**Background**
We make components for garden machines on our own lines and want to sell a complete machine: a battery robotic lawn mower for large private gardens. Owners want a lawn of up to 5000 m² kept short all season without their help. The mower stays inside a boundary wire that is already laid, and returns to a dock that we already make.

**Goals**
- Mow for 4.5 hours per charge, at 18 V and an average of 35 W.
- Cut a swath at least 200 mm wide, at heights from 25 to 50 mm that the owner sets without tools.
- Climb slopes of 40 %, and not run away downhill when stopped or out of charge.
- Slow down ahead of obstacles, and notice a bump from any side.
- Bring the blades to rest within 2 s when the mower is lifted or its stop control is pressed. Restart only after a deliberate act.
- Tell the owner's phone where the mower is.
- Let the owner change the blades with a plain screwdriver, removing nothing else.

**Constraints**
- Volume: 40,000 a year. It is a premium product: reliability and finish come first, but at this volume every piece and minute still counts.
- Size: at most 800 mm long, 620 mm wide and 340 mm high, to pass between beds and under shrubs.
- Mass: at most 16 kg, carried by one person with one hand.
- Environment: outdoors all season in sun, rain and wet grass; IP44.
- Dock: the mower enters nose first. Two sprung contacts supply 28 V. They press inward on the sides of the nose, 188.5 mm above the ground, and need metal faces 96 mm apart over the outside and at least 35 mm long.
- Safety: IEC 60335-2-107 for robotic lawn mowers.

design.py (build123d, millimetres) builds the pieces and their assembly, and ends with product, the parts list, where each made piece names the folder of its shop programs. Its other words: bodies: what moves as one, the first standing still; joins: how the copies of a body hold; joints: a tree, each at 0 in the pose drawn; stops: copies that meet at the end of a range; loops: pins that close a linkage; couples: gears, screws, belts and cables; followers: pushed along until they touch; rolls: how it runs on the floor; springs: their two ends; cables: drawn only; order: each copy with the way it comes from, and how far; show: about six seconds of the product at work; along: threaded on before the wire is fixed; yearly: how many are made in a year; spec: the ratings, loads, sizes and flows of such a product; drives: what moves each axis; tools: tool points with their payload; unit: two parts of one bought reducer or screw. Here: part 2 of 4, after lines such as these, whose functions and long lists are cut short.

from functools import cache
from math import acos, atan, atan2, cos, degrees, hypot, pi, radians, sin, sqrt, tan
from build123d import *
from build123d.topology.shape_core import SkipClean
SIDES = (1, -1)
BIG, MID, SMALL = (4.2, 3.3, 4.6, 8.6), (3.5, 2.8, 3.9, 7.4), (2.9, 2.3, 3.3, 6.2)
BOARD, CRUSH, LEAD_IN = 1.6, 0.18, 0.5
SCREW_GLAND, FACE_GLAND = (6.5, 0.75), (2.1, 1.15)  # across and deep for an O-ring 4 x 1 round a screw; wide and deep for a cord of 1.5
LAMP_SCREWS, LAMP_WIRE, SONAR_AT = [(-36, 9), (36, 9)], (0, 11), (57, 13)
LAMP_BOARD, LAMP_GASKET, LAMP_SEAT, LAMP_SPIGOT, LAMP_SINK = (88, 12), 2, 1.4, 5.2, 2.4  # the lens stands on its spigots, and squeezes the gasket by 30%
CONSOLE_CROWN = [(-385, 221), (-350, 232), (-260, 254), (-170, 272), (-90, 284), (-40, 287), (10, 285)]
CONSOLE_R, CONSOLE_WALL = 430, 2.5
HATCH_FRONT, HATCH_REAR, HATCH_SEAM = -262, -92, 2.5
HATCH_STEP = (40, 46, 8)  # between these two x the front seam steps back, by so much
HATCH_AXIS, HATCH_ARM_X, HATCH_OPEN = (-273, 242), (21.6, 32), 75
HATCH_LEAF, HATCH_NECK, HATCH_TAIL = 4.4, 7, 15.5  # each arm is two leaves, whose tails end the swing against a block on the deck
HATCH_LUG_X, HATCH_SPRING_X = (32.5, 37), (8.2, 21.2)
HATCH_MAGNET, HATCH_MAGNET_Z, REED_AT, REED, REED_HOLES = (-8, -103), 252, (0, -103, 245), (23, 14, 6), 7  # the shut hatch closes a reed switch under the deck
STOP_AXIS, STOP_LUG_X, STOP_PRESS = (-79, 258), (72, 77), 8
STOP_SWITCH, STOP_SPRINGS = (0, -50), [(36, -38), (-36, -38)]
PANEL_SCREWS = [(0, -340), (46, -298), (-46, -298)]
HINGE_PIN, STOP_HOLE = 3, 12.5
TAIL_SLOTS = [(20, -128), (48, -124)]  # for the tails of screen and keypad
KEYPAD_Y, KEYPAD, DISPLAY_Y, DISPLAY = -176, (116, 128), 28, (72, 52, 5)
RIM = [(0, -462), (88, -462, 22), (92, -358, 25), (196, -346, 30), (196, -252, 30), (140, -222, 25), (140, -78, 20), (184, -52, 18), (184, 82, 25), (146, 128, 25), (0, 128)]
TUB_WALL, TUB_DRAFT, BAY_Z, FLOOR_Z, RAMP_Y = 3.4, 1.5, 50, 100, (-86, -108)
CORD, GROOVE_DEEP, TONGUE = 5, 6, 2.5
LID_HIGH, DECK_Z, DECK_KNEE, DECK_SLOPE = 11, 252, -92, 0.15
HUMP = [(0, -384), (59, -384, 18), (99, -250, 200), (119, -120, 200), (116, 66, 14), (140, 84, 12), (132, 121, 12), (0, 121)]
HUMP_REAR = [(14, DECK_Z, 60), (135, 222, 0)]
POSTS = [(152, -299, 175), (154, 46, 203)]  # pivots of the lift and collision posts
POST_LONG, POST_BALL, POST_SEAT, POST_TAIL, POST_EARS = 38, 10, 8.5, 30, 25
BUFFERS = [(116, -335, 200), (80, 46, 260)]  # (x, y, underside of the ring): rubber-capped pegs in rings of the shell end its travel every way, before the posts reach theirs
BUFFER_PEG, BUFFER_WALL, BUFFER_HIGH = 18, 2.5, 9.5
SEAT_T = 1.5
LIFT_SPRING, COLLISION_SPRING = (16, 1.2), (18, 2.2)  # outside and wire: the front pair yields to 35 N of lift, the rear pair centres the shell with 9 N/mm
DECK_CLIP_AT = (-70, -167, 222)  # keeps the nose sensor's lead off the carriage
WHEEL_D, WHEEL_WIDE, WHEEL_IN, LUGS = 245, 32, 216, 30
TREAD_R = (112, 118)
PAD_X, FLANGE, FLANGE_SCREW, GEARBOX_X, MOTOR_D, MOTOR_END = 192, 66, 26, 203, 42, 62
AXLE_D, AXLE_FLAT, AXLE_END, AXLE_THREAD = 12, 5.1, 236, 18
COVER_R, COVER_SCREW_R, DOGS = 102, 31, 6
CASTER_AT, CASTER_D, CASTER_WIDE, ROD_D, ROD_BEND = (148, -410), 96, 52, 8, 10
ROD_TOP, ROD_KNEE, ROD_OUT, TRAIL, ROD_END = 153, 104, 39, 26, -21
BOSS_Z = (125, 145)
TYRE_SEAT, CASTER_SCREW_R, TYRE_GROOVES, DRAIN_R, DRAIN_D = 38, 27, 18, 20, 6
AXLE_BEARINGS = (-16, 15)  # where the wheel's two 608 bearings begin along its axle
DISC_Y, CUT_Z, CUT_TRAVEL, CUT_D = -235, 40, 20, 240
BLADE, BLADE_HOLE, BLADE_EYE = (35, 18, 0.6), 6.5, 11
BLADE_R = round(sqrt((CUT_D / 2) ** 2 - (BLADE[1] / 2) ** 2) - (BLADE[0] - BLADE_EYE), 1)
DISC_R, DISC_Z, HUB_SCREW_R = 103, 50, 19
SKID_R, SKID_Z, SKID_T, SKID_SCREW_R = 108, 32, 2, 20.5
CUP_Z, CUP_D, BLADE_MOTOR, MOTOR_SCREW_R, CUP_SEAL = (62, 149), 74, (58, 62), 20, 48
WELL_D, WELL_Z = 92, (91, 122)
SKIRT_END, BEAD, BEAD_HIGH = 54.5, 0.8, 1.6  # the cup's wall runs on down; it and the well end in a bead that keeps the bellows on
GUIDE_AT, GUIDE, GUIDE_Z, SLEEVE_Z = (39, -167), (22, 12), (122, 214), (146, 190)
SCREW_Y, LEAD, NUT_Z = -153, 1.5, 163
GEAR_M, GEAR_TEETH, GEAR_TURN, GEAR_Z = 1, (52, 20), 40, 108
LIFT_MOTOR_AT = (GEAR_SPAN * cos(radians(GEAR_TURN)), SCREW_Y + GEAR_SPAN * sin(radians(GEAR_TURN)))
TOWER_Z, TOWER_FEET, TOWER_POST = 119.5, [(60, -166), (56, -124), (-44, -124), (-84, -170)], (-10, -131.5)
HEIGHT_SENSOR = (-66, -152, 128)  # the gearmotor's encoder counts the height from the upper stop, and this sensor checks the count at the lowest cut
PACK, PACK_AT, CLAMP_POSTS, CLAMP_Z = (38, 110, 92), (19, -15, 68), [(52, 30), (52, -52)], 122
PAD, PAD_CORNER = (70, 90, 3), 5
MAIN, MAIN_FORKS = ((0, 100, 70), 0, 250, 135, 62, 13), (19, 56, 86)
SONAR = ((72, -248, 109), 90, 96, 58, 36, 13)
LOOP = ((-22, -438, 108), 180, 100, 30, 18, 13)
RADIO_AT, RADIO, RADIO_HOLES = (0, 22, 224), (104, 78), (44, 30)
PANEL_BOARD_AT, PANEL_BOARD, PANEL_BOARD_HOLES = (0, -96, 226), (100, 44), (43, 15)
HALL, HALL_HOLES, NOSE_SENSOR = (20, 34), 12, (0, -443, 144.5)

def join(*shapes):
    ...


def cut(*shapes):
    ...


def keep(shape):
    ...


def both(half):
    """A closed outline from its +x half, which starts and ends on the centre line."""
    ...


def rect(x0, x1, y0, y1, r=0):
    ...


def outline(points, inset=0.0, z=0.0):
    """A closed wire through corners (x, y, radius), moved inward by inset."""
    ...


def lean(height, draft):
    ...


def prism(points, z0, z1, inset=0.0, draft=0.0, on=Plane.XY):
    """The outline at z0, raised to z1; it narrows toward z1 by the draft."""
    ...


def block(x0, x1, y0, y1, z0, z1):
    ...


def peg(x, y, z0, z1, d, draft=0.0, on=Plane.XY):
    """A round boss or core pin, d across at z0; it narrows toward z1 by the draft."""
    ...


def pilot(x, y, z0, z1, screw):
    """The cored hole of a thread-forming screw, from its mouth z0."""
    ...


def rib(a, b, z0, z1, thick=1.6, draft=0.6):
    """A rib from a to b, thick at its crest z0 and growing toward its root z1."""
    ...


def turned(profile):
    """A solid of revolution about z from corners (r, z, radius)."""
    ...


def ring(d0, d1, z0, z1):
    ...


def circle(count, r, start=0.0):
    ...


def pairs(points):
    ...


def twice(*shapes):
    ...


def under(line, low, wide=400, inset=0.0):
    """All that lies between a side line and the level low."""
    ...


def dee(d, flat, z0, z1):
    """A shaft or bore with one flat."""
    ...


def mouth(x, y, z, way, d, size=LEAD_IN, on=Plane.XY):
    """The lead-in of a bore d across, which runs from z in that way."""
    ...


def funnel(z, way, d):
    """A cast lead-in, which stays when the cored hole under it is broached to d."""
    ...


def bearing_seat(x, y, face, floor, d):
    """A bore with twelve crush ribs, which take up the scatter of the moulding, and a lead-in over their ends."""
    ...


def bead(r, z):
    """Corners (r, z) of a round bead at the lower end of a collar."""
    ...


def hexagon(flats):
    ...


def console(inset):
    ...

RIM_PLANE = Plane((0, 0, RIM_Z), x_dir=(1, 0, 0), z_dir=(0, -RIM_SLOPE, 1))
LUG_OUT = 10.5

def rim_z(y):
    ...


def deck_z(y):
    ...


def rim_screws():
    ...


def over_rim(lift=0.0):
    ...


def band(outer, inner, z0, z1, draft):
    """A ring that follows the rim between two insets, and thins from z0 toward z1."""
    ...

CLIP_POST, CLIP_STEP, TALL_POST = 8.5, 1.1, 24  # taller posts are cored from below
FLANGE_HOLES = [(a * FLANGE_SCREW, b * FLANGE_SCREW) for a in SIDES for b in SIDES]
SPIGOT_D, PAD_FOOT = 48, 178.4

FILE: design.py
def hump(inset):
    top = [(-420, deck_z(-420), 0), (DECK_KNEE, DECK_Z, 0), *HUMP_REAR]
    return prism(both(HUMP), 140, DECK_Z + 4, inset - 4, 3).intersect(under(top, 120, inset=inset)).solid()


def keypad_place():
    return Pos(0, KEYPAD_Y, deck_z(KEYPAD_Y)) * Rot(degrees(atan(DECK_SLOPE)), 0, 0)


def hung_screws():
    """The screws of the level boards and the lead clip that hang in the upper chassis: (x, y, end of the boss, screw)."""
    corners = lambda at, holes: [(at[0] + a * holes[0], at[1] + b * holes[1], at[2], SMALL) for a in SIDES for b in SIDES]
    return corners(RADIO_AT, RADIO_HOLES) + corners(PANEL_BOARD_AT, PANEL_BOARD_HOLES) + [(s * HALL_HOLES, *NOSE_SENSOR[1:], SMALL) for s in SIDES] + [(*DECK_CLIP_AT, MID)]


def reed_screws():
    """On the reed switch's flange, which is its rear half."""
    x, y, z = REED_AT
    return [(x + s * REED_HOLES, y + REED[1] / 2, z - REED[2] + 2) for s in SIDES]


def pin_hole(y, z, x0, x1, d=HINGE_PIN - 0.08):
    return peg(y, z, x0, x1, d, on=Plane.YZ)


def pin_mouth(y, z, x, d=HINGE_PIN - 0.08):
    return mouth(y, z, x, -1, d, on=Plane.YZ)


def lug(y, z, x0, x1, foot=4.2):
    """An eye for a hinge pin, standing on the deck."""
    top, low = z + 3.6, deck_z(y - foot) - 0.8
    grow = lean(top - low, 1)
    return Solid.make_loft([outline(rect(x0, x1, y - 4, y + 4), z=top), outline(rect(x0 - grow, x1 + grow, y - foot, y + foot), z=low)], ruled=True)


def hatch_block():
    """The open hatch's tail stands plumb against it."""
    y, z = HATCH_AXIS
    return prism(rect(HATCH_ARM_X[0], HATCH_LUG_X[0] + 1, y + HATCH_NECK / 2 + 0.08, y + HATCH_NECK / 2 + 5), z - 11, deck_z(y) - 1, draft=-0.6)


def buffer_pegs(inset):
    """Hollow pegs; the front pair stands on cones."""
    top = BUFFER_PEG / 2 - inset - lean(BUFFER_HIGH, 1)
    (x, y, z), rear = BUFFERS
    foot = rim_z(y) + 4 - inset - z
    front = turned([(0, foot), (14.5 - inset, foot), (BUFFER_PEG / 2 - inset, -1), (top, BUFFER_HIGH - inset), (0, BUFFER_HIGH - inset)]).moved(Pos(x, y, z))
    return twice(front, peg(*rear[:2], rear[2] + BUFFER_HIGH - inset, DECK_Z - 20, 2 * top, -1))


@cache
def make_buffer():
    """A cap that is stretched over its peg; z = 0 at its rim."""
    r, top = BUFFER_PEG / 2, BUFFER_HIGH + 1.5
    with BuildPart() as part:
        join(turned([(0, BUFFER_HIGH), (r - 0.45, BUFFER_HIGH), (r - 0.3, LEAD_IN), (r + 0.2, 0), (r + BUFFER_WALL, 0), (r + BUFFER_WALL - 0.1, top, 2), (0, top)]))
    return part.part


POST_UNDER, POST_FRAME = -8, -20


@cache
def make_upper_chassis():
    wall = TUB_WALL
    pedestal = lambda x, y, z, inset: prism(rect(x - 23, x + 23, y - 34, y + 34, 18), z + POST_UNDER + 2.5 - inset, rim_z(y) + 3 - inset, inset, -3)
    pocket = lambda outset: prism(rect(-DISPLAY[0] / 2, DISPLAY[0] / 2, DISPLAY_Y - DISPLAY[1] / 2, DISPLAY_Y + DISPLAY[1] / 2, 1), -DISPLAY[2] - outset, 1, -0.3 - outset, -10).moved(keypad_place())
    with BuildPart() as room:
        join(prism(both(RIM), -3, LID_HIGH - wall, 3.9, 6, RIM_PLANE))
        join(hump(wall), *[pedestal(x, y, z, 2.5) for x, y, z in pairs(POSTS)], *buffer_pegs(3))
        cut(pocket(2.5))
        # forks that hold the top edge of the main board
        y, top = MAIN[0][1], MAIN[0][2] + MAIN[3]
        fork = rib((0, y - 6), (0, y + 8), top - 4, DECK_Z, 1.8).cut(prism([(y - 0.9, top + 0.3), (y + 0.9, top + 0.3), (y + 0.93, top - 2.4), (y + 2.5, top - 5), (y - 2.5, top - 5), (y - 0.93, top - 2.4)], -3, 3, on=Plane.YZ))
        cut(*[fork.moved(Pos(s * x, 0, 0)) for x in MAIN_FORKS for s in SIDES])
        cut(*[peg(x, y + s * POST_EARS, z + POST_FRAME, z, SMALL[3], -1) for x, y, z in pairs(POSTS) for s in SIDES])
        for (x, y, z), (outside, _) in zip(POSTS, (LIFT_SPRING, COLLISION_SPRING)):  # collars round the springs
            low = z + POST_UNDER - 2.5
            cut(*twice(peg(x, y, low, z, outside + 3.8, -2).cut(peg(x, y, low, z, outside + 0.5, 2))))
        cut(*[peg(x, y, z, z + 45, screw[3], -1) for x, y, z, screw in hung_screws()])
        cut(*[peg(x, y, deck_z(y) - 4.5, deck_z(y) + 2, 11, -2) for x, y in PANEL_SCREWS])
        cut(*[peg(x, y, z, DECK_Z, SMALL[3], -1) for x, y, z in reed_screws()])
    with BuildPart() as part:
        join(prism(both(RIM), 0, wall, -5.2, 4, RIM_PLANE), prism(both(RIM), 1, LID_HIGH, 1.4, 6, RIM_PLANE))
        join(hump(0).intersect(over_rim(2)).solid(), *[pedestal(x, y, z, 0) for x, y, z in pairs(POSTS)], *buffer_pegs(0))
        join(*[prism([(-LUG_OUT + 3, -7), (5, -5, 4.5), (5, 5, 4.5), (-LUG_OUT + 3, 7)], -2, 3.6, draft=2).moved(p).intersect(over_rim()).solid() for p in rim_screws()])
        join(band(-1.5, 1.5, 0.5, -TONGUE, 5))
        join(*[peg(x, y, z, z + POST_UNDER + 1, 23, -1) for x, y, z in pairs(POSTS)])
        join(*twice(lug(*HATCH_AXIS, *HATCH_LUG_X, 7), hatch_block(), lug(*STOP_AXIS, *STOP_LUG_X)))
        join(*[peg(x, y, deck_z(y) + 1.5, deck_z(y) - 2, 11, -2) for x, y in PANEL_SCREWS], *[peg(x, y, DECK_Z + 4, DECK_Z - 1, 4.6, -2) for x, y in STOP_SPRINGS])
        cut(room.part)
        join(*[peg(x, y, z, rim_z(y) + LID_HIGH - 2, screw[3], -1) for x, y, z, screw in hung_screws() if z < rim_z(y)])
        cut(pocket(0), *[peg(0, 0, -3, 5, BIG[2]).moved(p) for p in rim_screws()])
        seat = Solid.make_sphere(POST_SEAT + 0.1).fuse(peg(0, 0, POST_UNDER - 1, 1, 13.4, 1))
        cut(*[seat.moved(Pos(p)) for p in pairs(POSTS)])
        cut(*[pilot(x, y + s * POST_EARS, z + POST_FRAME, z + POST_UNDER, SMALL) for x, y, z in pairs(POSTS) for s in SIDES])
        cut(*[pilot(x, y, z, min(z + 22, deck_z(y) - wall - 10 * (y > HUMP_REAR[0][0])) if z > rim_z(y) else rim_z(y) + LID_HIGH - wall, screw) for x, y, z, screw in hung_screws()])
        cut(*[pilot(x, y, z, deck_z(y) - 2, SMALL) for x, y, z in reed_screws()])
        cut(*[peg(x, y, deck_z(y) - 6, deck_z(y) + 3, MID[2]) for x, y in PANEL_SCREWS], peg(*STOP_SWITCH, DECK_Z - 4, DECK_Z + 1, STOP_HOLE), peg(*STOP_SWITCH, DECK_Z - SCREW_GLAND[1], DECK_Z + 1, STOP_HOLE + 2.2))
        cut(*[peg(x, y, deck_z(y) + 1.5 - SCREW_GLAND[1], deck_z(y) + 3, SCREW_GLAND[0]) for x, y in PANEL_SCREWS])
        cut(*twice(pin_hole(*HATCH_AXIS, HATCH_LUG_X[0] - 1, HATCH_LUG_X[1] + 1), pin_hole(*STOP_AXIS, STOP_LUG_X[0] - 1, STOP_LUG_X[1] + 1)))
        cut(*twice(pin_mouth(*HATCH_AXIS, HATCH_LUG_X[1] + 0.1), pin_mouth(*STOP_AXIS, STOP_LUG_X[1] + 0.1)))
        cut(*[prism(rect(x - 6, x + 6, y - 1.6, y + 1.6, 1), deck_z(y) + 1, deck_z(y) - 10, draft=0.6) for x, y in TAIL_SLOTS])
    return part.part


@cache
def make_seal_cord():
    path = outline(both(RIM), z=-(GROOVE_DEEP + TONGUE) / 2)  # squeezed by 30% between tongue and floor
    with BuildPart() as part:
        with BuildSketch(Plane(path.position_at(0), z_dir=path.tangent_at(0))) as section:
            Circle(CORD / 2)
        sweep(section.sketch, path)
    return part.part


@cache
def make_board_clip():
    with BuildPart() as part:
        for half, z in ((6, 0), (7.35, 2.5)):
            join(prism([(-half, -3), (half, -3), (half, CLIP_POST + 4.5, 4), (-half, CLIP_POST + 4.5, 4)], CLIP_STEP, z, draft=1))
        join(*[prism(rect(-5.9, 5.9, y, y + 1.95), 0.1, -3, draft=1) for y in (-2.9, 0.95)])
        with Locations((0, CLIP_POST, 2.5)):
            Hole(MID[2] / 2)
    return part.part.clean()


@cache
def make_battery_clamp():
    """A bridge over both packs, with a lattice of ribs and a foot on each post."""
    x, y, z = PACK_AT
    half, top = x + PACK[0] / 2 + 0.6, z + PACK[2] + PAD[2] * 2 / 3
    feet = [b for _, b in CLAMP_POSTS]
    with BuildPart() as part:
        join(prism(rect(-half - 1, half + 1, min(feet) - 11, max(feet) + 11, 3), top, top + 2.5, draft=1))
        join(prism(rect(-half - 0.5, half + 0.5, min(feet) - 10.5, max(feet) + 10.5, 3), top + 2, top + 8.5, draft=1).cut(prism(rect(-half - 0.5, half + 0.5, min(feet) - 10.5, max(feet) + 10.5, 3), top + 1, top + 9, 2, -1)))
        middle = sum(feet) / 2
        lattice = [rib((-70, middle + d - s * 70), (70, middle + d + s * 70), top + 8, top + 2, 1.4) for d in range(-78, 79, 26) for s in SIDES]
        join(*[r.intersect(block(-half + 0.6, half - 0.6, min(feet) - 9.4, max(feet) + 9.4, top, top + 9)).solid() for r in lattice])
        for a, b in CLAMP_POSTS:
            leg = prism([(half, top), (half, top + 2.4), (half + 3.5, top + 2.4), (half + 4.7, CLAMP_Z + 3), (a + 7, CLAMP_Z + 3), (a + 7.1, CLAMP_Z), (half + 2, CLAMP_Z), (half + 1, top)], -b - 12, -b + 12, on=Plane.XZ)
            leg = leg.intersect(prism(rect(0, 80, b - 10, b + 10), CLAMP_Z - 1, top + 4, draft=1)).solid()
            gusset = prism([(half + 2.6, top - 6), (a + 6, CLAMP_Z + 2), (half + 3.6, CLAMP_Z + 2)], -b - 12, -b + 12, on=Plane.XZ)
            join(*twice(leg, *[gusset.intersect(rib((0, b + s * 7), (80, b + s * 7), top, CLAMP_Z, 1.3)).solid() for s in SIDES]))
            cut(*twice(peg(a, b, CLAMP_Z - 1, CLAMP_Z + 4, BIG[2])))
    return part.part.clean()


def make_pack_pad():
    with BuildPart() as part:
        with BuildSketch() as blank:
            RectangleRounded(*PAD[:2], PAD_CORNER)
        extrude(blank.sketch, PAD[2])
    return part.part


@cache
def make_breather_cap():
    with BuildPart() as part:
        join(turned([(0, 1), (0, 3), (12.7, 3, 1.5), (12.9, -4), (10.6, -4), (10.5, 1)]))  # stretched over its spigot
        with BuildSketch(Plane.XY.offset(1)) as vents:
            with Locations((0, 0), *circle(6, 5.2, 30)):
                RegularPolygon(2.1, 6)
        extrude(vents.sketch, 2, mode=Mode.SUBTRACT)
    return part.part


# ---------------------------------------------------------------- console
def console_slice(y0, y1, steps=(0, 0)):
    """Between two seams, which lean together by the draft. A seam's outer ends may lie further back by its step."""
    inner, outer, _ = HATCH_STEP

    def seam(y, step, s, z):
        shift = s * lean(1, 0.6) * (z - console_top(0, y))
        apart = (s < 0) * HATCH_SEAM / 2
        half = [(inner + apart, y + shift), (outer + apart, y + step + shift)] * bool(step) + [(150, y + step + shift)]
        return [(s * x, b, z) for x, b in [(-x, b) for x, b in half[::-1]] + half]

    return Solid.make_loft([Wire.make_polygon(seam(y0, steps[0], 1, z) + seam(y1, steps[1], -1, z)) for z in (150, 320)], ruled=True)


def console_part(y0, y1, rim, steps=(0, 0)):
    with BuildPart() as part:
        join(console(0))
        cut(console(CONSOLE_WALL))
        cut(under(rim, 150))
        keep(console_slice(y0, y1, steps))
    return part.part


def console_top(x, y):
    return min((p for p in (Edge.make_spline([Vector(0, a, b) for a, b in CONSOLE_CROWN]).position_at(k / 400) for k in range(401))), key=lambda p: abs(p.Y - y)).Z - x * x / 2 / CONSOLE_R


def deck_line(lift):
    return [(-420, deck_z(-420) + lift), (DECK_KNEE, DECK_Z + lift), (60, DECK_Z + lift)]


@cache
def make_console_panel():
    with BuildPart() as part:
        join(console_part(-400, HATCH_FRONT - HATCH_SEAM, deck_line(0.1), (0, HATCH_STEP[2])))
        join(*[peg(x, y, deck_z(y) + 1.5, deck_z(y) + 40, MID[3], -0.7).intersect(console(1)).solid() for x, y in PANEL_SCREWS])
        cut(*[pilot(x, y, deck_z(y) + 1.5, console_top(x, y) - 3.2, MID) for x, y in PANEL_SCREWS])
        cut(*twice(prism(rect(HATCH_ARM_X[0] - 0.4, HATCH_ARM_X[1] + 0.4, HATCH_AXIS[0] + 4, HATCH_FRONT), HATCH_AXIS[1], HATCH_AXIS[1] + 15, draft=-1)))  # room for the hatch's arms
    return part.part


CATCH, CATCH_HALF, STOP_FRONT = 1.4, 14, HATCH_REAR + 1.5


def hatch_tail():
    """Its corners (y, z) with the hatch shut."""
    way = Vector(*circle(1, 1, 270 - HATCH_OPEN)[0])
    return [Vector(HATCH_AXIS) + way * reach + Vector(-way.Y, way.X) * s * HATCH_NECK / 2 for reach, s in ((-0.6, -1), (HATCH_TAIL, -1), (HATCH_TAIL, 1), (5, 1))]


@cache
def make_hatch():
    y, z = HATCH_AXIS
    front, top = HATCH_FRONT, console_top(0, HATCH_REAR)
    neck = [(y + 3.6, z + 3.6, 2.5), *[(p.X, p.Y) for p in hatch_tail()], (y + 3, z - 10.4, 3), (front + HATCH_NECK - 0.4, z - 10.4, 6), (front + HATCH_NECK, z + 11.8), (front - 0.1, z + 9.8), (front - 0.4, z - 3.4, 1.5), (y + 3.8, z - 3.4, 1.5)]
    tongue = [(HATCH_REAR - 3.4, top - 2), (HATCH_REAR - 2, top - 9.2), (HATCH_REAR + 0.2, top - 9.2), (STOP_FRONT + CATCH, top - 3.6), (STOP_FRONT + CATCH, top - 2.7), (HATCH_REAR - 0.1, top - 2.7), (HATCH_REAR - 0.2, top - 1.5)]  # its steep ramp pushes the stop button aside
    with BuildPart() as part:
        join(console_part(front, HATCH_REAR, deck_line(0.3), (HATCH_STEP[2], 0)))
        for x in (HATCH_ARM_X[0], HATCH_ARM_X[1] - HATCH_LEAF):
            join(*twice(prism(neck, 0, 50, on=Plane.YZ).intersect(prism(rect(x, x + HATCH_LEAF, y - 20, front + 9), z + 14, z - 14, draft=0.6)).solid()))
        join(prism(tongue, -CATCH_HALF, CATCH_HALF, on=Plane.YZ))
        join(peg(*HATCH_MAGNET, HATCH_MAGNET_Z, 300, 8.6, -0.55).intersect(console(1)).solid())
        cut(peg(*HATCH_MAGNET, HATCH_MAGNET_Z - 1, HATCH_MAGNET_Z + 6, 6.25, 0.55), peg(*HATCH_MAGNET, HATCH_MAGNET_Z + 5, top - 4.6, 5.2, 0.55))
        cut(*twice(pin_hole(y, z, HATCH_ARM_X[0] - 1, HATCH_ARM_X[1] + 1, HINGE_PIN + 0.25)))
    return part.part


STOP_PLUNGER, STOP_GAP, STOP_SPRING_Z = DECK_Z + 12, 1.6, DECK_Z + 22  # the closing hatch's catch turns the button by less than that gap
STOP_RIM = [(-160, DECK_Z), (STOP_AXIS[0], DECK_Z), (STOP_AXIS[0] + 140, DECK_Z + lean(140, STOP_PRESS))]


@cache
def make_stop_button():
    y, z = STOP_AXIS
    with BuildPart() as part:
        join(console_part(STOP_FRONT, 20, STOP_RIM))
        join(rib((STOP_SWITCH[0] - 6, STOP_SWITCH[1]), (STOP_SWITCH[0] + 6, STOP_SWITCH[1]), STOP_PLUNGER + STOP_GAP, 300, 1.8).intersect(console(1)).solid())
        join(rib((STOP_SWITCH[0], STOP_SWITCH[1] - 6), (STOP_SWITCH[0], STOP_SWITCH[1] + 6), STOP_PLUNGER + STOP_GAP + 1.6, 300, 1.6).intersect(console(1)).solid())
        for a, b in STOP_SPRINGS:
            seat = peg(a, b, STOP_SPRING_Z - 4, 300, 4.2, -1).fuse(*[rib((a - u, b - v), (a + u, b + v), STOP_SPRING_Z, 299, 1.4) for u, v in ((4.6, 0), (0, 4.6))])
            join(seat.intersect(console(1)).solid())
        join(*twice(prism(rect(STOP_LUG_X[1] + 0.45, 99, y - 3.4, y + 3.4), z - 4, 290, draft=-0.55).intersect(console(1)).solid()))  # hinge bosses, close beside the deck's lugs
        cut(*twice(pin_hole(y, z, STOP_LUG_X[1], 110, HINGE_PIN + 0.25)))
    return part.part


# ---------------------------------------------------------------- shell posts, about their pivots
STUD_LONG, STUD_THREAD, SEAT_D, MAGNET_D, MAGNET_T, FRAME_FLOOR, FRAME_GAP = 11, 12.5, 18, 15, 4, -39, 19
STEM_TOP, STEM_END, NECK_R, BOOT_Z = POST_LONG - STUD_LONG, SEAT_T - POST_TAIL, 3.85, (-5, 23)
BOOT_CUFF, BOOT_NECK, BOOT_FOLDS, BOOT_WALL = 25.4, 19, (16, 14.5), 1  # across the lower cuff; where the upper one begins; radii of the folds


@cache
def make_post_stem():
    with BuildPart() as part:
        with BuildSketch(Plane.XZ) as section:
            with BuildLine():
                Polyline((1.45, STEM_END), (3.62, STEM_END), (NECK_R, -sqrt(POST_SEAT**2 - NECK_R**2)))
                RadiusArc((NECK_R, -sqrt(POST_SEAT**2 - NECK_R**2)), (sqrt(POST_SEAT**2 - 9), -3), -POST_SEAT)
                Polyline((sqrt(POST_SEAT**2 - 9), -3), (7.9, -2), (5.6, -1.6), (5.3, STEM_TOP), (2.65, STEM_TOP), (2.36, -2), (1.2, -3), (1.45, STEM_END))
            make_face()
        revolve(section.sketch, Axis.Z)
        with PolarLocations(0, 6):  # the boot's upper cuff stands on these ribs, and rises with the post
            join(prism([(4.5, -2.2), (6.9, -2.2), (6.7, BOOT_NECK), (4.5, BOOT_NECK)], -2, 2, on=Plane.XZ).intersect(rib((4, 0), (8, 0), BOOT_NECK + 1, -3, 1.2)).solid())
    return part.part


@cache
def make_spring_seat():
    """z = 0 on the magnet; its spigot carries the spring's end round with the post."""
    with BuildPart() as part:
        join(turned([(MID[2] / 2, 0), (SEAT_D / 2, 0), (SEAT_D / 2 - 0.05, SEAT_T), (6.65, SEAT_T), (6.5, SEAT_T + 3, 0.6), (3.85, SEAT_T + 3), (3.72, SEAT_T), (MID[2] / 2, SEAT_T)]))
    return part.part


@cache
def make_post_boot():
    """Two folds, which follow the post's lift and tilt with about 3 N."""
    (low, high), (wide, narrow), cuff, t = BOOT_Z, BOOT_FOLDS, BOOT_CUFF / 2, BOOT_WALL
    outside = [(cuff, low), (cuff, 0.6), (wide + 2.2, 3.6, 1.3), (9.2, 9, 0.4), (narrow + 3.2, 14, 1.3), (7.6, BOOT_NECK + 0.6), (7.4, high)]
    inside = [(5, high), (5.05, BOOT_NECK), (6.7, BOOT_NECK), (narrow + 2.2 - t, 14, 0.3), (8 - t, 8.9, 1.3), (wide + 1.2 - t, 3.65, 0.3), (11.1, 0.9), (11.2, low)]
    with BuildPart() as part:
        join(turned(outside + inside))
    return part.part


HALL_Z = FRAME_FLOOR - 8


@cache
def make_sensor_frame():
    """Hangs under a post and keeps the leads off its magnet; the Hall board lies under its floor."""
    with BuildPart() as part:
        join(prism(rect(-FRAME_GAP - 2.2, FRAME_GAP + 2.2, -FRAME_GAP - 2.2, FRAME_GAP + 2.2, 12), POST_FRAME, FRAME_FLOOR - 2.2, draft=1))
        join(prism(rect(-6, 6, -POST_EARS - 4.5, POST_EARS + 4.5, 4), POST_FRAME, POST_FRAME - 2.5, draft=1))
        with Locations((0, HALL_HOLES), (0, -HALL_HOLES)):
            join(peg(0, 0, FRAME_FLOOR - 1, HALL_Z, SMALL[3], 1))
            cut(pilot(0, 0, HALL_Z, FRAME_FLOOR + 1, SMALL))
        cut(prism(rect(-FRAME_GAP, FRAME_GAP, -FRAME_GAP, FRAME_GAP, 10), POST_FRAME, FRAME_FLOOR, draft=1))
        with Locations((0, POST_EARS, POST_FRAME), (0, -POST_EARS, POST_FRAME)):
            Hole(SMALL[2] / 2, 4)
    return part.part.clean()


POST_SPRING_LONG, STOP_SPRING = POST_UNDER - STEM_END, (8.4, 0.7, STOP_SPRING_Z - DECK_Z)  # outside, wire, fitted length


def make_spring(outside, wire, length):
    with BuildPart() as part:
        with BuildSketch() as section:
            Circle(outside / 2)
            Circle(outside / 2 - wire, mode=Mode.SUBTRACT)
        extrude(section.sketch, length)
    return part.part


# ---------------------------------------------------------------- drive wheels, along their own z
GEARBOX_HOLES, GEARBOX_DOWELS, GEARBOX_PILOT, SEAL_WASHER = circle(4, 17.5), circle(4, 17.5, 45), 25, (4.3, 11, 1.2)
DISC_T, WEB, HUB_D = 4, 3.4, 17.4


@cache
def make_motor_housing():
    """z = 0 on the tub's pad."""
    face, square = GEARBOX_X - PAD_X, rect(-FLANGE / 2, FLANGE / 2, -FLANGE / 2, FLANGE / 2, 7)
    with BuildPart() as part:
        join(prism(square, 0, face + 3, draft=1))
        cut(prism(square, 3.5, face + 4, 2.3, -1))
        join(peg(0, 0, 1, face + 3, SPIGOT_D, 1), peg(0, 0, 1, -20, SPIGOT_D, 0.6))
        join(*[rib((a * 1.33, b * 1.33), (a * 1.8, b * 1.8), face + 1, 3, 2) for a, b in GEARBOX_HOLES])
        cut(peg(0, 0, face, -21, MOTOR_D + 0.3, -0.6), peg(0, 0, 0, face + 4, GEARBOX_PILOT + 0.1))
        cut(peg(0, 0, face - 1, face + FACE_GLAND[1], GEARBOX_PILOT + 2 * FACE_GLAND[0]))
        with Locations(*GEARBOX_HOLES):
            cut(peg(0, 0, face - 1, face + 4, 4.4))
        with Locations(*GEARBOX_DOWELS):  # they clock the gearbox and take its torque
            join(peg(0, 0, face + 1, face - 3, 4, 0.6))
        cut(mouth(0, 0, -20, 1, MOTOR_D + 0.8))
        with Locations(*FLANGE_HOLES):
            cut(peg(0, 0, -1, 4, BIG[2]))
    return part.part.clean()


@cache
def make_drive_disc(cast=False):
    """z = 0 on the wheel's inner face; its bore is cored small, and broached."""
    with BuildPart() as part:
        join(peg(0, 0, -DISC_T, 0, 54, 2), peg(0, 0, -1, AXLE_END - WHEEL_IN - 0.2, HUB_D, 1.1))
        with PolarLocations(0, DOGS):
            join(prism(rect(14, 25, -1.7, 1.7, 1), -0.5, WEB, draft=2))
        cut(peg(0, 0, -DISC_T, 21, 10, 1.3) if cast else dee(AXLE_D + 0.05, AXLE_FLAT + 0.03, -DISC_T - 1, 30))
        cut(funnel(-DISC_T, 1, AXLE_D))
    return part.part


@cache
def make_wheel():
    """z = 0 on its inner face."""
    rim, wide = TREAD_R[0], WHEEL_WIDE
    with BuildPart() as part:
        join(turned([(HUB_D / 2 + 0.1, 0), (103, 0, 2), (103.5, wide - 3, 1), (rim - 3.1, wide - 3, 1), (rim - 2.8, 0), (rim + 0.3, 0), (rim - 0.1, wide), (100.5, wide), (99.9, WEB, 1.5), (11.6, WEB, 1), (11.3, AXLE_END - WHEEL_IN), (HUB_D / 2 - 0.3, AXLE_END - WHEEL_IN)]))
        join(turned([(59, 2), (61.2, 2), (60.8, 22), (59.4, 22)]))
        with PolarLocations(0, DOGS, 30):
            join(rib((10.5, 0), (101.5, 0), 18, 2, 1.5))
        with PolarLocations(0, DOGS):
            join(rib((60, 0), (101.5, 0), 20, 2, 1.5))
            cut(prism(rect(13.8, 25.2, -1.85, 1.85, 1.1), -1, WEB + 1))
        with PolarLocations(COVER_SCREW_R, 3, 30):
            join(peg(0, 0, wide + 1, 2, MID[3], -0.7))
            cut(pilot(0, 0, wide + 1, wide - 24, MID), peg(0, 0, -1, wide - 26, 4.4, 1))
    return part.part


@cache
def make_tread():
    inner, outer = TREAD_R
    with BuildPart() as part:
        join(turned([(inner + 0.3, 0), (outer - 0.4, 0, 1.5), (outer, WHEEL_WIDE / 2), (outer - 0.4, WHEEL_WIDE, 1.5), (inner - 0.1, WHEEL_WIDE)]))
        for start, edge, turn in ((WHEEL_WIDE / 2, 0.8, 0), (WHEEL_WIDE / 2, WHEEL_WIDE - 0.8, 180 / LUGS)):
            with PolarLocations(0, LUGS, turn):
                join(prism([(outer - 2, -5.5), (WHEEL_D / 2 - 0.03, -3.2, 1), (WHEEL_D / 2 - 0.03, 3.2, 1), (outer - 2, 5.5)], start, edge, draft=1.5))
    return part.part


COVER_Z, CAP_BORE, CAP_BARB = WHEEL_WIDE + 1, 44, 9
WINDOW, WINDOW_Z = [(53, 0, 2), (83, -16, 2), (83, 16, 2)], 2.6


def wheel_dish(inset):
    return turned([(0, -0.8 - inset), (COVER_R - inset, -0.8 - inset), (COVER_R - 0.6 - inset, 2.2 - inset, 1.5 - inset / 2), (76, 8 - inset, 60), (46, 8 - inset), (41, 2.4 - inset), (0, 2.4 - inset)])


@cache
def make_wheel_cover():
    """z = 0 on the wheel's bosses: six spokes between triangular windows in bevelled hollows, three notches in the rim."""
    hollow = lambda outset, low: prism(WINDOW, low, 10, -0.8 - outset + WINDOW_Z - low, draft=-45)
    with BuildPart() as room:
        join(wheel_dish(2.4))
        with PolarLocations(0, 6):
            cut(hollow(3.4, WINDOW_Z - 2))
    with BuildPart() as part:
        join(wheel_dish(0))
        cut(room.part)
        with PolarLocations(0, 6):
            cut(hollow(0, WINDOW_Z), prism(WINDOW, -2, 10))
        with PolarLocations(0, 3, 30):
            cut(prism([(86, -11, 3), (110, -26), (110, 26), (86, 11, 3)], -3, 10, draft=-3))
        cut(peg(0, 0, -2, 4, CAP_BORE))
        with PolarLocations(COVER_SCREW_R, 3, 30):
            cut(peg(0, 0, -2, 4, MID[2]))
    return part.part


@cache
def make_hub_cap():
    """z = 0 on the wheel cover: three lobes hide its screws, and two barbs snap behind its bore."""
    lobes = [p for k in range(3) for p in ((*circle(1, 31, 120 * k - 2)[0], 8), (*circle(1, 40, 120 * k + 19)[0], 6), (*circle(1, 40, 120 * k + 41)[0], 6), (*circle(1, 31, 120 * k + 62)[0], 8), (*circle(1, 32.5, 120 * k + 90)[0], 24))]
    r = CAP_BORE / 2
    with BuildPart() as part:
        join(prism(lobes, 0, 8, -0.6, draft=8), turned([(0, 6), (28, 6), (25, 15, 4), (0, 16)]))
        cut(prism(lobes, -1, 6, 1.3, draft=8), turned([(0, 5), (26.2, 5), (23.4, 13, 2), (0, 14)]))
        join(turned([(r - 1.5, -5), (r - 0.6, -5), (r - 0.1, -2.6), (r - 0.1, 0), (r + 0.5, 0), (r + 0.7, 14), (r - 1.8, 14)]))
        barb = turned([(r - 1, -4.8), (r - 0.6, -4.8), (r + 0.5, -3), (r + 0.5, -2.45), (r - 1, -2.45)]).intersect(block(0, r + 1, -CAP_BARB, CAP_BARB, -6, 0)).solid()
        join(*twice(barb))
    return part.part


# ---------------------------------------------------------------- casters
def rod_path():
    """From the top of the spindle; the wheel's axle runs along x, trailing toward +y."""
    return [Vector(0, 0, ROD_TOP), Vector(0, 0, ROD_KNEE), Vector(ROD_OUT, 0, ROD_KNEE), Vector(ROD_OUT, TRAIL, CASTER_D / 2), Vector(ROD_END, TRAIL, CASTER_D / 2)]


ROD_PIN = 2.5
ROD_PIN_Z = BOSS_Z[0] - 1 - ROD_PIN / 2


@cache
def make_caster_rod():
    with BuildPart() as part:
        with BuildLine() as path:
            FilletPolyline(*rod_path(), radius=ROD_BEND)
        with BuildSketch(Plane.XY.offset(ROD_TOP)) as section:
            Circle(ROD_D / 2)
        sweep(section.sketch, path.line)
        chamfer([f.outer_wire().edge() for f in part.faces().filter_by(GeomType.PLANE)], 0.5)
        cut(peg(0, ROD_PIN_Z, -6, 6, ROD_PIN, on=Plane.YZ))
    return part.part


def caster_half(bore, screwed):
    """z = 0 on the wheel's middle plane."""
    half = CASTER_WIDE / 2
    with BuildPart() as part:
        join(turned([(bore, half - 2.5), (TYRE_SEAT - 2.7, half - 2.5, 1), (TYRE_SEAT - 2.3, 0), (TYRE_SEAT - 0.2, 0), (TYRE_SEAT + 0.2, half - 3), (TYRE_SEAT + 6, half - 3), (TYRE_SEAT + 5.6, half, 2), (bore, half)]))
        with PolarLocations(0, 3):
            join(peg(CASTER_SCREW_R, 0, 0, half - 2, MID[3] if screwed else 11, -0.7), rib((CASTER_SCREW_R + (3.2 if screwed else 5), 0), (TYRE_SEAT - 1.5, 0), 2, half - 2, 1.4))
        with PolarLocations(CASTER_SCREW_R, 3):
            if screwed:
                cut(pilot(0, 0, 0, half - 2.5, MID))
            else:
                cut(peg(0, 0, 3, half + 1, 7.2, -0.7), peg(0, 0, -1, 4, MID[2]))
    return part.part


@cache
def make_caster_hub():
    """Its tube holds both bearings."""
    (inner, outer), half = AXLE_BEARINGS, CASTER_WIDE / 2
    with BuildPart() as part:
        join(caster_half(12.5, True), peg(0, 0, inner, half - 1, 26.2, -1))
        cut(peg(0, 0, outer + 7, half + 1, 23.4, -10), peg(0, 0, inner + 6, outer + 1, 19.4, -1))
        cut(bearing_seat(0, 0, inner, inner + 7, 22), bearing_seat(0, 0, outer + 7, outer, 22))
    return part.part


@cache
def make_caster_lid():
    """It closes over the end of the axle; a groove rings its middle."""
    half = CASTER_WIDE / 2
    with BuildPart() as part:
        join(caster_half(0, False))
        cut(turned([(7, half + 1), (7.4, half - 0.7), (8.8, half - 0.7), (9.2, half + 1)]))
    return part.part

@cache
def make_caster_tyre():
    half = CASTER_WIDE / 2 - 3
    with BuildPart() as part:
        with BuildSketch(Plane.XZ) as section:
            with BuildLine():
                Polyline((TYRE_SEAT + 5, half), (TYRE_SEAT + 0.1, half), (TYRE_SEAT - 0.3, 0), (TYRE_SEAT + 0.1, -half), (TYRE_SEAT + 5, -half))
                ThreePointArc((TYRE_SEAT + 5, -half), (CASTER_D / 2, 0), (TYRE_SEAT + 5, half))
            make_face()
        revolve(section.sketch, Axis.Z)
        with BuildSketch(Plane.XZ) as groove:
            with BuildLine():
                ThreePointArc((TYRE_SEAT + 3.9, -half - 1), (CASTER_D / 2 - 0.7, 0), (TYRE_SEAT + 3.9, half + 1))
                Polyline((TYRE_SEAT + 3.9, half + 1), (CASTER_D, half + 1), (CASTER_D, -half - 1), (TYRE_SEAT + 3.9, -half - 1))
            make_face()
        cutter = extrude(groove.sketch, 0.7, both=True, mode=Mode.PRIVATE)
        with PolarLocations(0, TYRE_GROOVES, 10):
            cut(cutter)
    return part.part


# ---------------------------------------------------------------- height unit
GUIDES = pairs([GUIDE_AT])
GEAR_WIDE, JOURNAL_D, JOURNAL_FLAT = 6, 5, 2
LIFT_MOTOR_HOLES = [(LIFT_MOTOR_AT[0] + a, LIFT_MOTOR_AT[1] + b) for a, b in circle(2, 8.5, GEAR_TURN + 90)]
HEIGHT_HOLES = [(HEIGHT_SENSOR[0], HEIGHT_SENSOR[1] + s * HALL_HOLES) for s in SIDES]
NUT_HOLES = [(s * 8, SCREW_Y) for s in SIDES]
BEARING_Z = TOWER_Z + 0.5


def guide_section(x=0.0, y=0.0):
    return rect(x - GUIDE[0] / 2, x + GUIDE[0] / 2, y - GUIDE[1] / 2, y + GUIDE[1] / 2, 2)


def socket_mouth(x, y, z, way):
    return prism(guide_section(x, y), z - way * 0.2, z + way * 0.8, -0.85, 45)


def sleeve_play(x):
    """The right sleeve locates the carriage sideways, and the left one floats."""
    return SLEEVE_FLOAT if x > 0 else SLEEVE_PLAY


def sleeve_sections(x, y):
    """A sleeve's lower mouth, waist and upper mouth. The waist slants, so that it bears low in front and high behind, where the motor's weight presses it."""
    z0, z1 = SLEEVE_Z
    for wider, front, back in ((SLEEVE_DRAFT, z0 - 1, z0 - 1), (0, z0 + 2, z1 - 3), (SLEEVE_DRAFT, z1 + 1, z1 + 1)):
        a, b = GUIDE[0] / 2 + sleeve_play(x) + wider, GUIDE[1] / 2 + SLEEVE_BEAR + wider
        yield Wire.make_polygon([(x - a, y - b, front), (x + a, y - b, front), (x + a, y + b, back), (x - a, y + b, back)])


SLEEVE_BEAR, SLEEVE_PLAY, SLEEVE_FLOAT, SLEEVE_DRAFT = 0.06, 0.2, 0.8, 0.5  # a side
GUIDE_CELLS = [rect(s * 6.4 - 2.8, s * 6.4 + 2.8, -4.2, 4.2, 1) for s in SIDES]


@cache
def make_guide():
    with BuildPart() as part:
        with BuildSketch() as section:
            add(Face(outline(guide_section())))
            add([Face(outline(cell)) for cell in GUIDE_CELLS], mode=Mode.SUBTRACT)
            Circle(BIG[1] / 2, mode=Mode.SUBTRACT)
        extrude(section.sketch, GUIDE_Z[1] - GUIDE_Z[0])
    return part.part


@cache
def make_tower():
    x, y = TOWER_POST
    top, deck = GUIDE_Z[1], GUIDE_Z[0]
    with BuildPart() as part:
        join(prism([(-91, -179, 6), (67, -179, 6), (63, -114, 6), (-51, -114, 6), (-80, -134, 6)], TOWER_Z, deck, draft=2))
        join(*[prism(guide_section(a, b), deck - 1, deck + 4, -2.4, 2) for a, b in GUIDES], peg(0, SCREW_Y, TOWER_Z - 2, BEARING_Z + 5, 21, 1))
        # the back: a channel that opens to the rear
        join(prism([(x - 22, y + 15.5), (x - 22, y - 5.5, 3), (x + 21, y - 5.5, 3), (x + 21, y + 15.5), (x + 17.6, y + 15.5), (x + 17.6, y - 2.1, 1), (x - 18.6, y - 2.1, 1), (x - 18.6, y + 15.5)], deck - 1, top, draft=0.55))
        join(peg(x, y, top, deck - 1, BIG[3], -0.55), *[peg(a, b, HEIGHT_SENSOR[2], deck - 1, SMALL[3], -1) for a, b in HEIGHT_HOLES])
        cut(pilot(x, y, top, top - 30, BIG), peg(x, y, top - 32, TOWER_Z - 1, 5.2, -0.55))
        cut(*[prism(guide_section(a, b), deck, deck + 5, -0.05, -1) for a, b in GUIDES], *[peg(a, b, TOWER_Z - 1, deck + 1, BIG[2]) for a, b in GUIDES + TOWER_FEET])
        cut(*[socket_mouth(a, b, deck + 4, -1) for a, b in GUIDES])
        cut(bearing_seat(0, SCREW_Y, BEARING_Z + 5, BEARING_Z, 16), peg(0, SCREW_Y, TOWER_Z - 3, BEARING_Z + 1, 13))
        cut(peg(*LIFT_MOTOR_AT, TOWER_Z - 1, deck + 1, 7.1), *[peg(a, b, TOWER_Z - 1, deck + 1, 3.3) for a, b in LIFT_MOTOR_HOLES], *[pilot(a, b, HEIGHT_SENSOR[2], TOWER_Z, SMALL) for a, b in HEIGHT_HOLES])
    return part.part


@cache
def make_tower_cap():
    x, y = TOWER_POST
    top = GUIDE_Z[1]
    plan = [(-54, -177, 4), (54, -177, 4), (54, -156, 4), (15, -146, 4), (14, -120, 4), (-35, -120, 4), (-36, -150, 4), (-54, -156, 4)]
    with BuildPart() as part:
        join(prism(plan, top, top + 2.8, draft=3))
        join(*[prism(guide_section(a, b), top + 1, top - 4, -2.4, 2) for a, b in GUIDES], peg(0, SCREW_Y, top + 1, top - 5, 11, 1))
        cut(*[prism(guide_section(a, b), top, top - 5, -0.05, -1) for a, b in GUIDES])
        cut(*[peg(a, b, top - 1, top + 4, BIG[2]) for a, b in (*GUIDES, (x, y))], peg(0, SCREW_Y, top - 6, top + 4, JOURNAL_D + 0.25))
        cut(mouth(0, SCREW_Y, top - 5, 1, JOURNAL_D + 0.25), *[socket_mouth(a, b, top - 4, 1) for a, b in GUIDES])
    return part.part


HEIGHT_MAGNET_Z = SLEEVE_Z[0] + 12
MAGNET_ARM = [(-53.3, SLEEVE_Z[0] + 0.5), (-53.8, HEIGHT_MAGNET_Z), (-90, HEIGHT_MAGNET_Z)]  # its underside (x, z)


@cache
def make_carriage():
    """The motor cup, the sleeves on both guides and the seat of the nut."""
    (low, high), (z0, z1), r = CUP_Z, SLEEVE_Z, CUP_D / 2
    front = GUIDE_AT[1] - GUIDE[1] / 2
    x, y = HEIGHT_SENSOR[:2]
    seat = [(-27.2, front - 1.8), (27.2, front - 1.8), (27.2, front + 12), (13, SCREW_Y + 14.4, 6), (-13, SCREW_Y + 14.4, 6), (-27.2, front + 12)]
    with BuildPart() as part:
        plan = [(-50, DISC_Y - 50, 48), (50, DISC_Y - 50, 48), (50, front - 0.6), (-50, front - 0.6)]
        join(prism(plan, z0 + 0.5, z1, draft=0.55))
        cut(prism(plan, z0 + 3.5, z1 + 1, 3.1, -0.55))
        keep(under([(-300, z0 + 12, 0), (-232, z0 + 12, 40), (-190, z1 - 2, 10), (-150, z1 - 2, 0)], 100))
        join(peg(0, DISC_Y, low, high, CUP_D, -1.5))
        join(turned([(r - 2.4, low + 1), (r - 2.2, SKIRT_END), *bead(r, SKIRT_END), (r - 0.1, low - 0.5), (r - 0.5, low + 1)]).moved(Pos(0, DISC_Y)))
        join(*[prism(rect(a - wide, a + wide, b - GUIDE[1] / 2, b + GUIDE[1] / 2, 0.2), z0, z1, -3.2, 0.55) for a, b in GUIDES for wide in [GUIDE[0] / 2 + sleeve_play(a) - SLEEVE_PLAY]])
        join(prism(seat, z0 + 0.5, NUT_Z + 3, draft=1))
        cut(prism(seat, z0, NUT_Z, 2.4, 1))
        join(*[peg(a, b, NUT_Z + 1, NUT_Z + 9, 5.4, 1) for a, b in NUT_HOLES])
        arm = prism([(x - 9, y + 2, 5), (x + 1, y + 9, 5), (-51, front + 12), (-51.5, front + 2)], z0, HEIGHT_MAGNET_Z + 4, -0.3, 1)
        join(arm.intersect(prism([*MAGNET_ARM, (-90, 170), (-50, 170), (-50, z0 + 0.5)], 100, 200, on=Plane.XZ)).solid())
        cut(peg(0, DISC_Y, low + 3, high + 2, CUP_D - 5.2, -1.5), peg(0, DISC_Y, low - 1, low + 4, 22.1))
        cut(mouth(0, DISC_Y, low + 3, -1, 22.1, 1))
        join(peg(0, DISC_Y - MOTOR_SCREW_R, low + 2, low + 6, 3.9, 2))  # clocks the motor
        cut(ring(CUP_SEAL - 0.2, CUP_SEAL - 0.2 + 2 * FACE_GLAND[0], low + 3 - FACE_GLAND[1], low + 4).moved(Pos(0, DISC_Y)))
        cut(*[peg(a, DISC_Y + b, low - 1, low + 4, 4.4) for a, b in circle(3, MOTOR_SCREW_R, 90)])
        cut(*[Solid.make_loft(list(sleeve_sections(a, b)), ruled=True) for a, b in GUIDES])
        cut(peg(0, SCREW_Y, NUT_Z - 1, NUT_Z + 12, 10.4), *[pilot(a, b, NUT_Z, NUT_Z + 10, SMALL) for a, b in NUT_HOLES], peg(x, y, HEIGHT_MAGNET_Z - 1, HEIGHT_MAGNET_Z + 3, 6.15))
    return part.part


def gear(teeth, bore, flat):
    """An involute spur gear of 20 degrees, with 0.15 of backlash; a tooth stands on +x."""
    pitch, angle = GEAR_M * teeth / 2, radians(20)
    base, tip, root = pitch * cos(angle), pitch + GEAR_M, pitch - 1.25 * GEAR_M
    involute = lambda r: tan(acos(base / r)) - acos(base / r)
    half = lambda r: (pi * GEAR_M / 2 - 0.15) / 2 / pitch + involute(pitch) - involute(max(r, base))
    spot = lambda r, a: Vector(r * cos(a), r * sin(a))
    edges = []
    for k in range(teeth):
        a, b = 2 * pi * k / teeth, 2 * pi * (k + 1) / teeth
        edges += [Edge.make_three_point_arc(*[spot(r, a + s * half(r)) for r in (root, pitch, tip)]) for s in SIDES]
        edges += [Edge.make_line(spot(tip, a - half(tip)), spot(tip, a + half(tip))), Edge.make_line(spot(root, a + half(root)), spot(root, b - half(root)))]
    with BuildPart() as part:
        extrude(Face(Wire(edges)), GEAR_WIDE, dir=(0, 0, 1))
        if root > 15:
            cut(turned([(5, GEAR_WIDE + 1), (5.2, 2.5), (root - 2.6, 2.5), (root - 2.4, GEAR_WIDE + 1)]))
        else:
            cut(turned([(4, GEAR_WIDE + 1), (4.1, 2.5), (root - 2.1, 2.5), (root - 2, GEAR_WIDE + 1)]))
        cut(dee(bore + 0.1, flat + 0.05, -1, GEAR_WIDE + 1))
        cut(mouth(0, 0, GEAR_WIDE, -1, bore + 0.1, 0.3))
    return part.part


@cache
def make_screw_gear():
    return gear(GEAR_TEETH[0], JOURNAL_D, JOURNAL_FLAT)


@cache
def make_pinion():
    return gear(GEAR_TEETH[1], 4, 1.5)


# ---------------------------------------------------------------- cutting unit, about the disc's axis
SHAFT_D, SHAFT_FLAT, HUB_TOP, SPIGOT = 8, 3.5, 58, 12
SKID_BEARING_Z, SHOULDER_LONG = SKID_Z + SKID_T, 1.3
BLADE_SEAT = CUT_Z + SHOULDER_LONG
INSERT_HOLE, INSERT_LONG = 5.6, 8  # the catalogue's hole for an M4 heat-set insert of 6.3 over the knurl
BELLOWS_FOOT, BELLOWS_HEAD, BELLOWS_WALL, BAND_WIDE = SKIRT_END + BEAD_HIGH + 0.4, WELL_Z[0] + BEAD_HIGH + 0.4, 1.4, 3.6
CUFF_TOP = BELLOWS_FOOT + BAND_WIDE + 1


@cache
def make_bellows():
    """Each cuff lies behind a bead. The two folds stand 31 high, 11 at the highest cut, and close at 8."""
    collar, cup, t = WELL_D / 2 + 2.2, CUP_D / 2 - 0.2, BELLOWS_WALL
    high, low = BELLOWS_HEAD, CUFF_TOP + 1
    level = lambda k: high - (high - low) * k / 4
    inside = [(collar, FLOOR_Z - 0.5), (collar, high), (collar + t + 0.4, high - 0.2), (69.4, level(1), 0.8), (47.4, level(2), 1.7), (68.6, level(3), 0.8), (cup, low + 0.6), (cup, BELLOWS_FOOT)]
    outside = [(cup + t, BELLOWS_FOOT), (cup + t, low - 1), (74, level(3) + 0.2, 1.9), (51.6, level(2), 0.4), (74.4, level(1) - 0.2, 1.9), (collar + t, high + 1.4), (collar + t, FLOOR_Z - 0.5)]
    with BuildPart() as part:
        with BuildSketch(Plane.XZ) as section:
            add(Face(outline(inside + outside)))
        revolve(section.sketch, Axis.Z)
    return part.part


@cache
def make_disc_hub(stock=0.0):
    with BuildPart() as part:
        seat = SKID_BEARING_Z + 8
        join(turned([(0, SKID_BEARING_Z + 0.2), (SPIGOT / 2 - 0.4 + stock, SKID_BEARING_Z + 0.2), (SPIGOT / 2 + 0.005 + stock, SKID_BEARING_Z + 0.6), (SPIGOT / 2 + 0.005 + stock * 1.5, seat - stock), (7.7, seat - stock), (8, DISC_Z + 3), (24.8, DISC_Z + 3), (25, HUB_TOP), (0, HUB_TOP)]))
        cut(funnel(HUB_TOP, -1, SHAFT_D))
        if stock:
            cut(peg(0, 0, HUB_TOP, SKID_BEARING_Z, 6.8, 1.3))
        else:
            cut(dee(SHAFT_D + 0.04, SHAFT_FLAT + 0.02, 30, 60))
            with PolarLocations(HUB_SCREW_R, 3):
                cut(peg(0, 0, DISC_Z, 60, 4))
    return part.part


@cache
def make_blade_disc():
    low = BLADE_SEAT + 0.7
    with BuildPart() as part:
        join(turned([(8.1, DISC_Z), (33, DISC_Z, 6), (62, low, 12), (DISC_R, low, 2), (DISC_R + 0.3, low + 8), (DISC_R - 2.2, low + 8), (DISC_R - 2.5, low + 3, 1), (62.5, low + 3, 9), (33.5, DISC_Z + 3, 9), (8.1, DISC_Z + 3)]))
        with PolarLocations(0, 12, 15):
            join(rib((30, 0), (DISC_R, 0), DISC_Z + 1, low, 1.5).intersect(prism([(38, DISC_Z + 0.5), (62, low + 1), (DISC_R - 1, low + 1), (DISC_R - 1, low + 6), (60, low + 7)], -2, 2, on=Plane.XZ)).solid())
        with PolarLocations(BLADE_R, 3):
            join(peg(0, 0, BLADE_SEAT, low + 1, 11.6, -5), peg(0, 0, low + 1, BLADE_SEAT + INSERT_LONG + 0.5, 12, 1))
            cut(peg(0, 0, BLADE_SEAT, BLADE_SEAT + INSERT_LONG + 1, INSERT_HOLE + 0.08, 0.55))
        with PolarLocations(HUB_SCREW_R, 3):
            cut(peg(0, 0, DISC_Z - 1, DISC_Z + 4, 4.4))
    return part.part


BEVEL, BEVEL_LAND = 20, 0.1


def blade_outline():
    long, wide, _ = BLADE
    return [(-BLADE_EYE, -5, 0.5), (-BLADE_EYE + 6, -wide / 2, 0.5), (long - BLADE_EYE, -wide / 2, 0.5), (long - BLADE_EYE, wide / 2, 0.5), (-BLADE_EYE + 6, wide / 2, 0.5), (-BLADE_EYE, 5, 0.5)]


@cache
def make_blade():
    """About its pivot; both long edges are ground, as the disc reverses."""
    _, wide, t = BLADE
    with BuildPart() as part:
        with BuildSketch() as blank:
            add(Face(outline(blade_outline())))
            Circle(BLADE_HOLE / 2, mode=Mode.SUBTRACT)
        extrude(blank.sketch, t)
        cut(*[prism([(s * wide / 2, BEVEL_LAND), (s * (wide / 2 - 3), BEVEL_LAND + 3 * tan(radians(BEVEL))), (s * (wide / 2 + 1), 2), (s * (wide / 2 + 1), BEVEL_LAND)], -20, 30, on=Plane.YZ) for s in SIDES])
    return part.part


BLADE_SCREW, SLOT_DEEP, RELIEF = dict(head=10, high=2.2, shoulder=5.6, long=7.5, slot=1.2), 1.1, (3.1, 1.1)


@cache
def make_blade_screw():
    """An M4 shoulder screw; z = 0 on the shoulder, the thread toward -z."""
    head, high, shoulder, long, slot = BLADE_SCREW.values()
    with BuildPart() as part:
        join(turned([(0, -long), (1.6, -long), (2, -long + 0.4), (2, -RELIEF[1]), (RELIEF[0] / 2, -RELIEF[1]), (RELIEF[0] / 2, 0), (shoulder / 2, 0), (shoulder / 2, SHOULDER_LONG + 0.05), (head / 2, SHOULDER_LONG + 0.05), (head / 2, SHOULDER_LONG + high, 1), (0, SHOULDER_LONG + high)]))
        cut(block(-6, 6, -slot / 2, slot / 2, SHOULDER_LONG + high - SLOT_DEEP, 5))
    return part.part


SKID_EDGE, SKID_RISE, SKID_BORE, SKID_WINDOW = 102, 1.5, 25, 11.5  # a blade screw's head passes the windows
SKID_HOLES = [(0, 0, SKID_BORE), *[(*p, MID[2]) for p in circle(3, SKID_SCREW_R, 60)], *[(*p, SKID_WINDOW) for p in circle(3, BLADE_R)]]


def skid_dish(z0, z1, reach=SKID_R):
    rise = SKID_RISE * (reach - SKID_EDGE) / (SKID_R - SKID_EDGE)
    shift = lambda z: z * SKID_RISE / (SKID_R - SKID_EDGE) / 2
    grow = lambda z: min(max(z, 0), SKID_T)
    return turned([(0, z0), (SKID_EDGE - shift(grow(z0)), z0, 6 - grow(z0)), (reach, z0 + rise + grow(z0) * 0.08), (reach, z1 + rise + grow(z1) * 0.08), (SKID_EDGE - shift(grow(z1)), z1, 6 - grow(z1)), (0, z1)])


@cache
def make_skid_plate():
    with BuildPart() as part:
        join(skid_dish(0, SKID_T))
        for x, y, d in SKID_HOLES:
            with Locations((x, y, SKID_T)):
                Hole(d / 2)
    return part.part


@cache
def make_bearing_housing():
    """z = 0 on the skid plate."""
    with BuildPart() as part:
        join(turned([(12, 0), (24.5, 0), (24.4, 2.2), (16.6, 2.2, 0.6), (16.4, 10, 1), (12, 10)]))
        cut(bearing_seat(0, 0, 0, 8, 28))
        with PolarLocations(SKID_SCREW_R, 3, 60):
            join(peg(0, 0, 1, 10, MID[3], 1), prism(rect(-5, -2, -1, 1), 1, 8, draft=1))
            cut(pilot(0, 0, 0, 11, MID))
    return part.part


BEARING_COVER, COVER_SEAT = 5.4, 2


@cache
def make_bearing_cover():
    """z = 0 on the skid plate, its crown toward +z."""
    with BuildPart() as part:
        join(turned([(0, BEARING_COVER), (27, BEARING_COVER, 3), (29, 0), (26.8, 0), (25.4, BEARING_COVER - 2, 1), (0, BEARING_COVER - 2)]))
        with PolarLocations(SKID_SCREW_R, 3, 60):
            join(peg(0, 0, 0, BEARING_COVER - 1, 11, -1))
            cut(peg(0, 0, COVER_SEAT, 7, 7.2, -2), peg(0, 0, -1, 3, MID[2]))
    return part.part


# ---------------------------------------------------------------- bare boards
def upright_outline(board):
    _, _, wide, high, shoulder, step = board
    return both([(0, 0), (wide / 2, 0), (wide / 2, shoulder), (wide / 2 - step - 1, shoulder, 1), (wide / 2 - step - 1, high), (0, high)])


def centred(size):
    return rect(-size[0] / 2, size[0] / 2, -size[1] / 2, size[1] / 2, 1.5)


def corner_holes(holes):
    return [(a * holes[0], b * holes[1], BOARD_HOLE) for a in SIDES for b in SIDES]


BOARD_HOLE = 3.2
BOARD_SHAPES = {  # outline, holes (x, y, diameter)
    "main": (upright_outline(MAIN), []),
    "sonar": (upright_outline(SONAR), []),
    "loop": (upright_outline(LOOP), []),
    "radio": (centred(RADIO), corner_holes(RADIO_HOLES)),
    "display": (centred(PANEL_BOARD), corner_holes(PANEL_BOARD_HOLES)),
    "hall": (centred(HALL), [(0, s * HALL_HOLES, BOARD_HOLE) for s in SIDES]),
    "lamp": (centred(LAMP_BOARD), [(x, 0, LAMP_SPIGOT + 0.3) for x, _ in LAMP_SCREWS]),
}
PLUGS = {  # the middle of each socket
    "main": {"blade motor": (-99, 122), "right wheel": (-74, 122), "height sensor": (-57, 122), "height motor": (-43.5, 122), "right pack": (-28, 121), "ribbon": (0, 123), "left pack": (28, 121),
             "lamps": (47, 122), "charging": (65, 121), "left wheel": (84, 122), "ultrasonic": (103, 106), "loop sensor": (103, 97), "main switch": (-92, 16), "sounder": (92, 16)},
    "sonar": {"main": (24, 46), "left": (-12, 46), "right": (-25, 46)},
    "loop": {"main": (-38, 10)},
    "radio": {"panel": (0, -32)},
    "display": {"ribbon": (0, 15), "radio": (-28, 15), "stop": (27, 15), "left collision post": (-42, 5), "right collision post": (42, 5), "left lift post": (-42, -4), "right lift post": (42, -4),
                "nose": (28, -16), "keypad": (-30.5, -17.5), "screen": (-14, -17.5)},
    "hall": {"out": (6, 0)},
}


@cache
def make_board(name):
    edge, holes = BOARD_SHAPES[name]
    with BuildPart() as part:
        with BuildSketch() as blank:
            add(Face(outline(edge)))
            for x, y, d in holes:
                with Locations((x, y)):
                    Circle(d / 2, mode=Mode.SUBTRACT)
        extrude(blank.sketch, BOARD, dir=(0, 0, 1))
    return part.part


# ---------------------------------------------------------------- bought parts
def revolved(profile, *holes):
    with BuildPart() as part:
        with BuildSketch(Plane.XZ) as section:
            add(Face(outline(profile)))
        revolve(section.sketch, Axis.Z)
        if holes:
            cut(*holes)
    return part.part


@cache
def make_tapping_screw(d, long):
    r, high = 0.95 * d, 0.83 * d
    return revolved([(0, -long), (0.1 * d, -long), (d / 2, 0.8 * d - long), (d / 2, 0), (r, 0), (r, 0.48 * d), (0.62 * d, high), (0, high)], prism(hexagon(0.75 * d), high - 0.45 * d, high + 1))


@cache
def make_button_screw(d, long):
    """ISO 7380."""
    r, high = 0.95 * d, 0.55 * d
    return revolved([(0, -long), (0.39 * d, -long), (d / 2, 0.12 * d - long), (d / 2, 0), (r, 0), (r, 0.08 * d), (0.8 * d, 0.3 * d), (0.4 * d, high), (0, high)], prism(hexagon(d / 2 + 0.5), 0.2 * d, high + 1))


@cache
def make_washer(bore, outside, thick):
    return revolved(rect(bore / 2, outside / 2, 0, thick))


@cache
def make_pin(d, long, end=0.2):
    return revolved([(0, 0), (d / 2 - end, 0), (d / 2, end), (d / 2, long - end), (d / 2 - end, long), (0, long)])


def make_insert():
    """Drawn to the root of its knurl"""
    return revolved([(2, 0), (INSERT_HOLE / 2 + 0.07, 0), (INSERT_HOLE / 2, -INSERT_LONG), (2, -INSERT_LONG)])
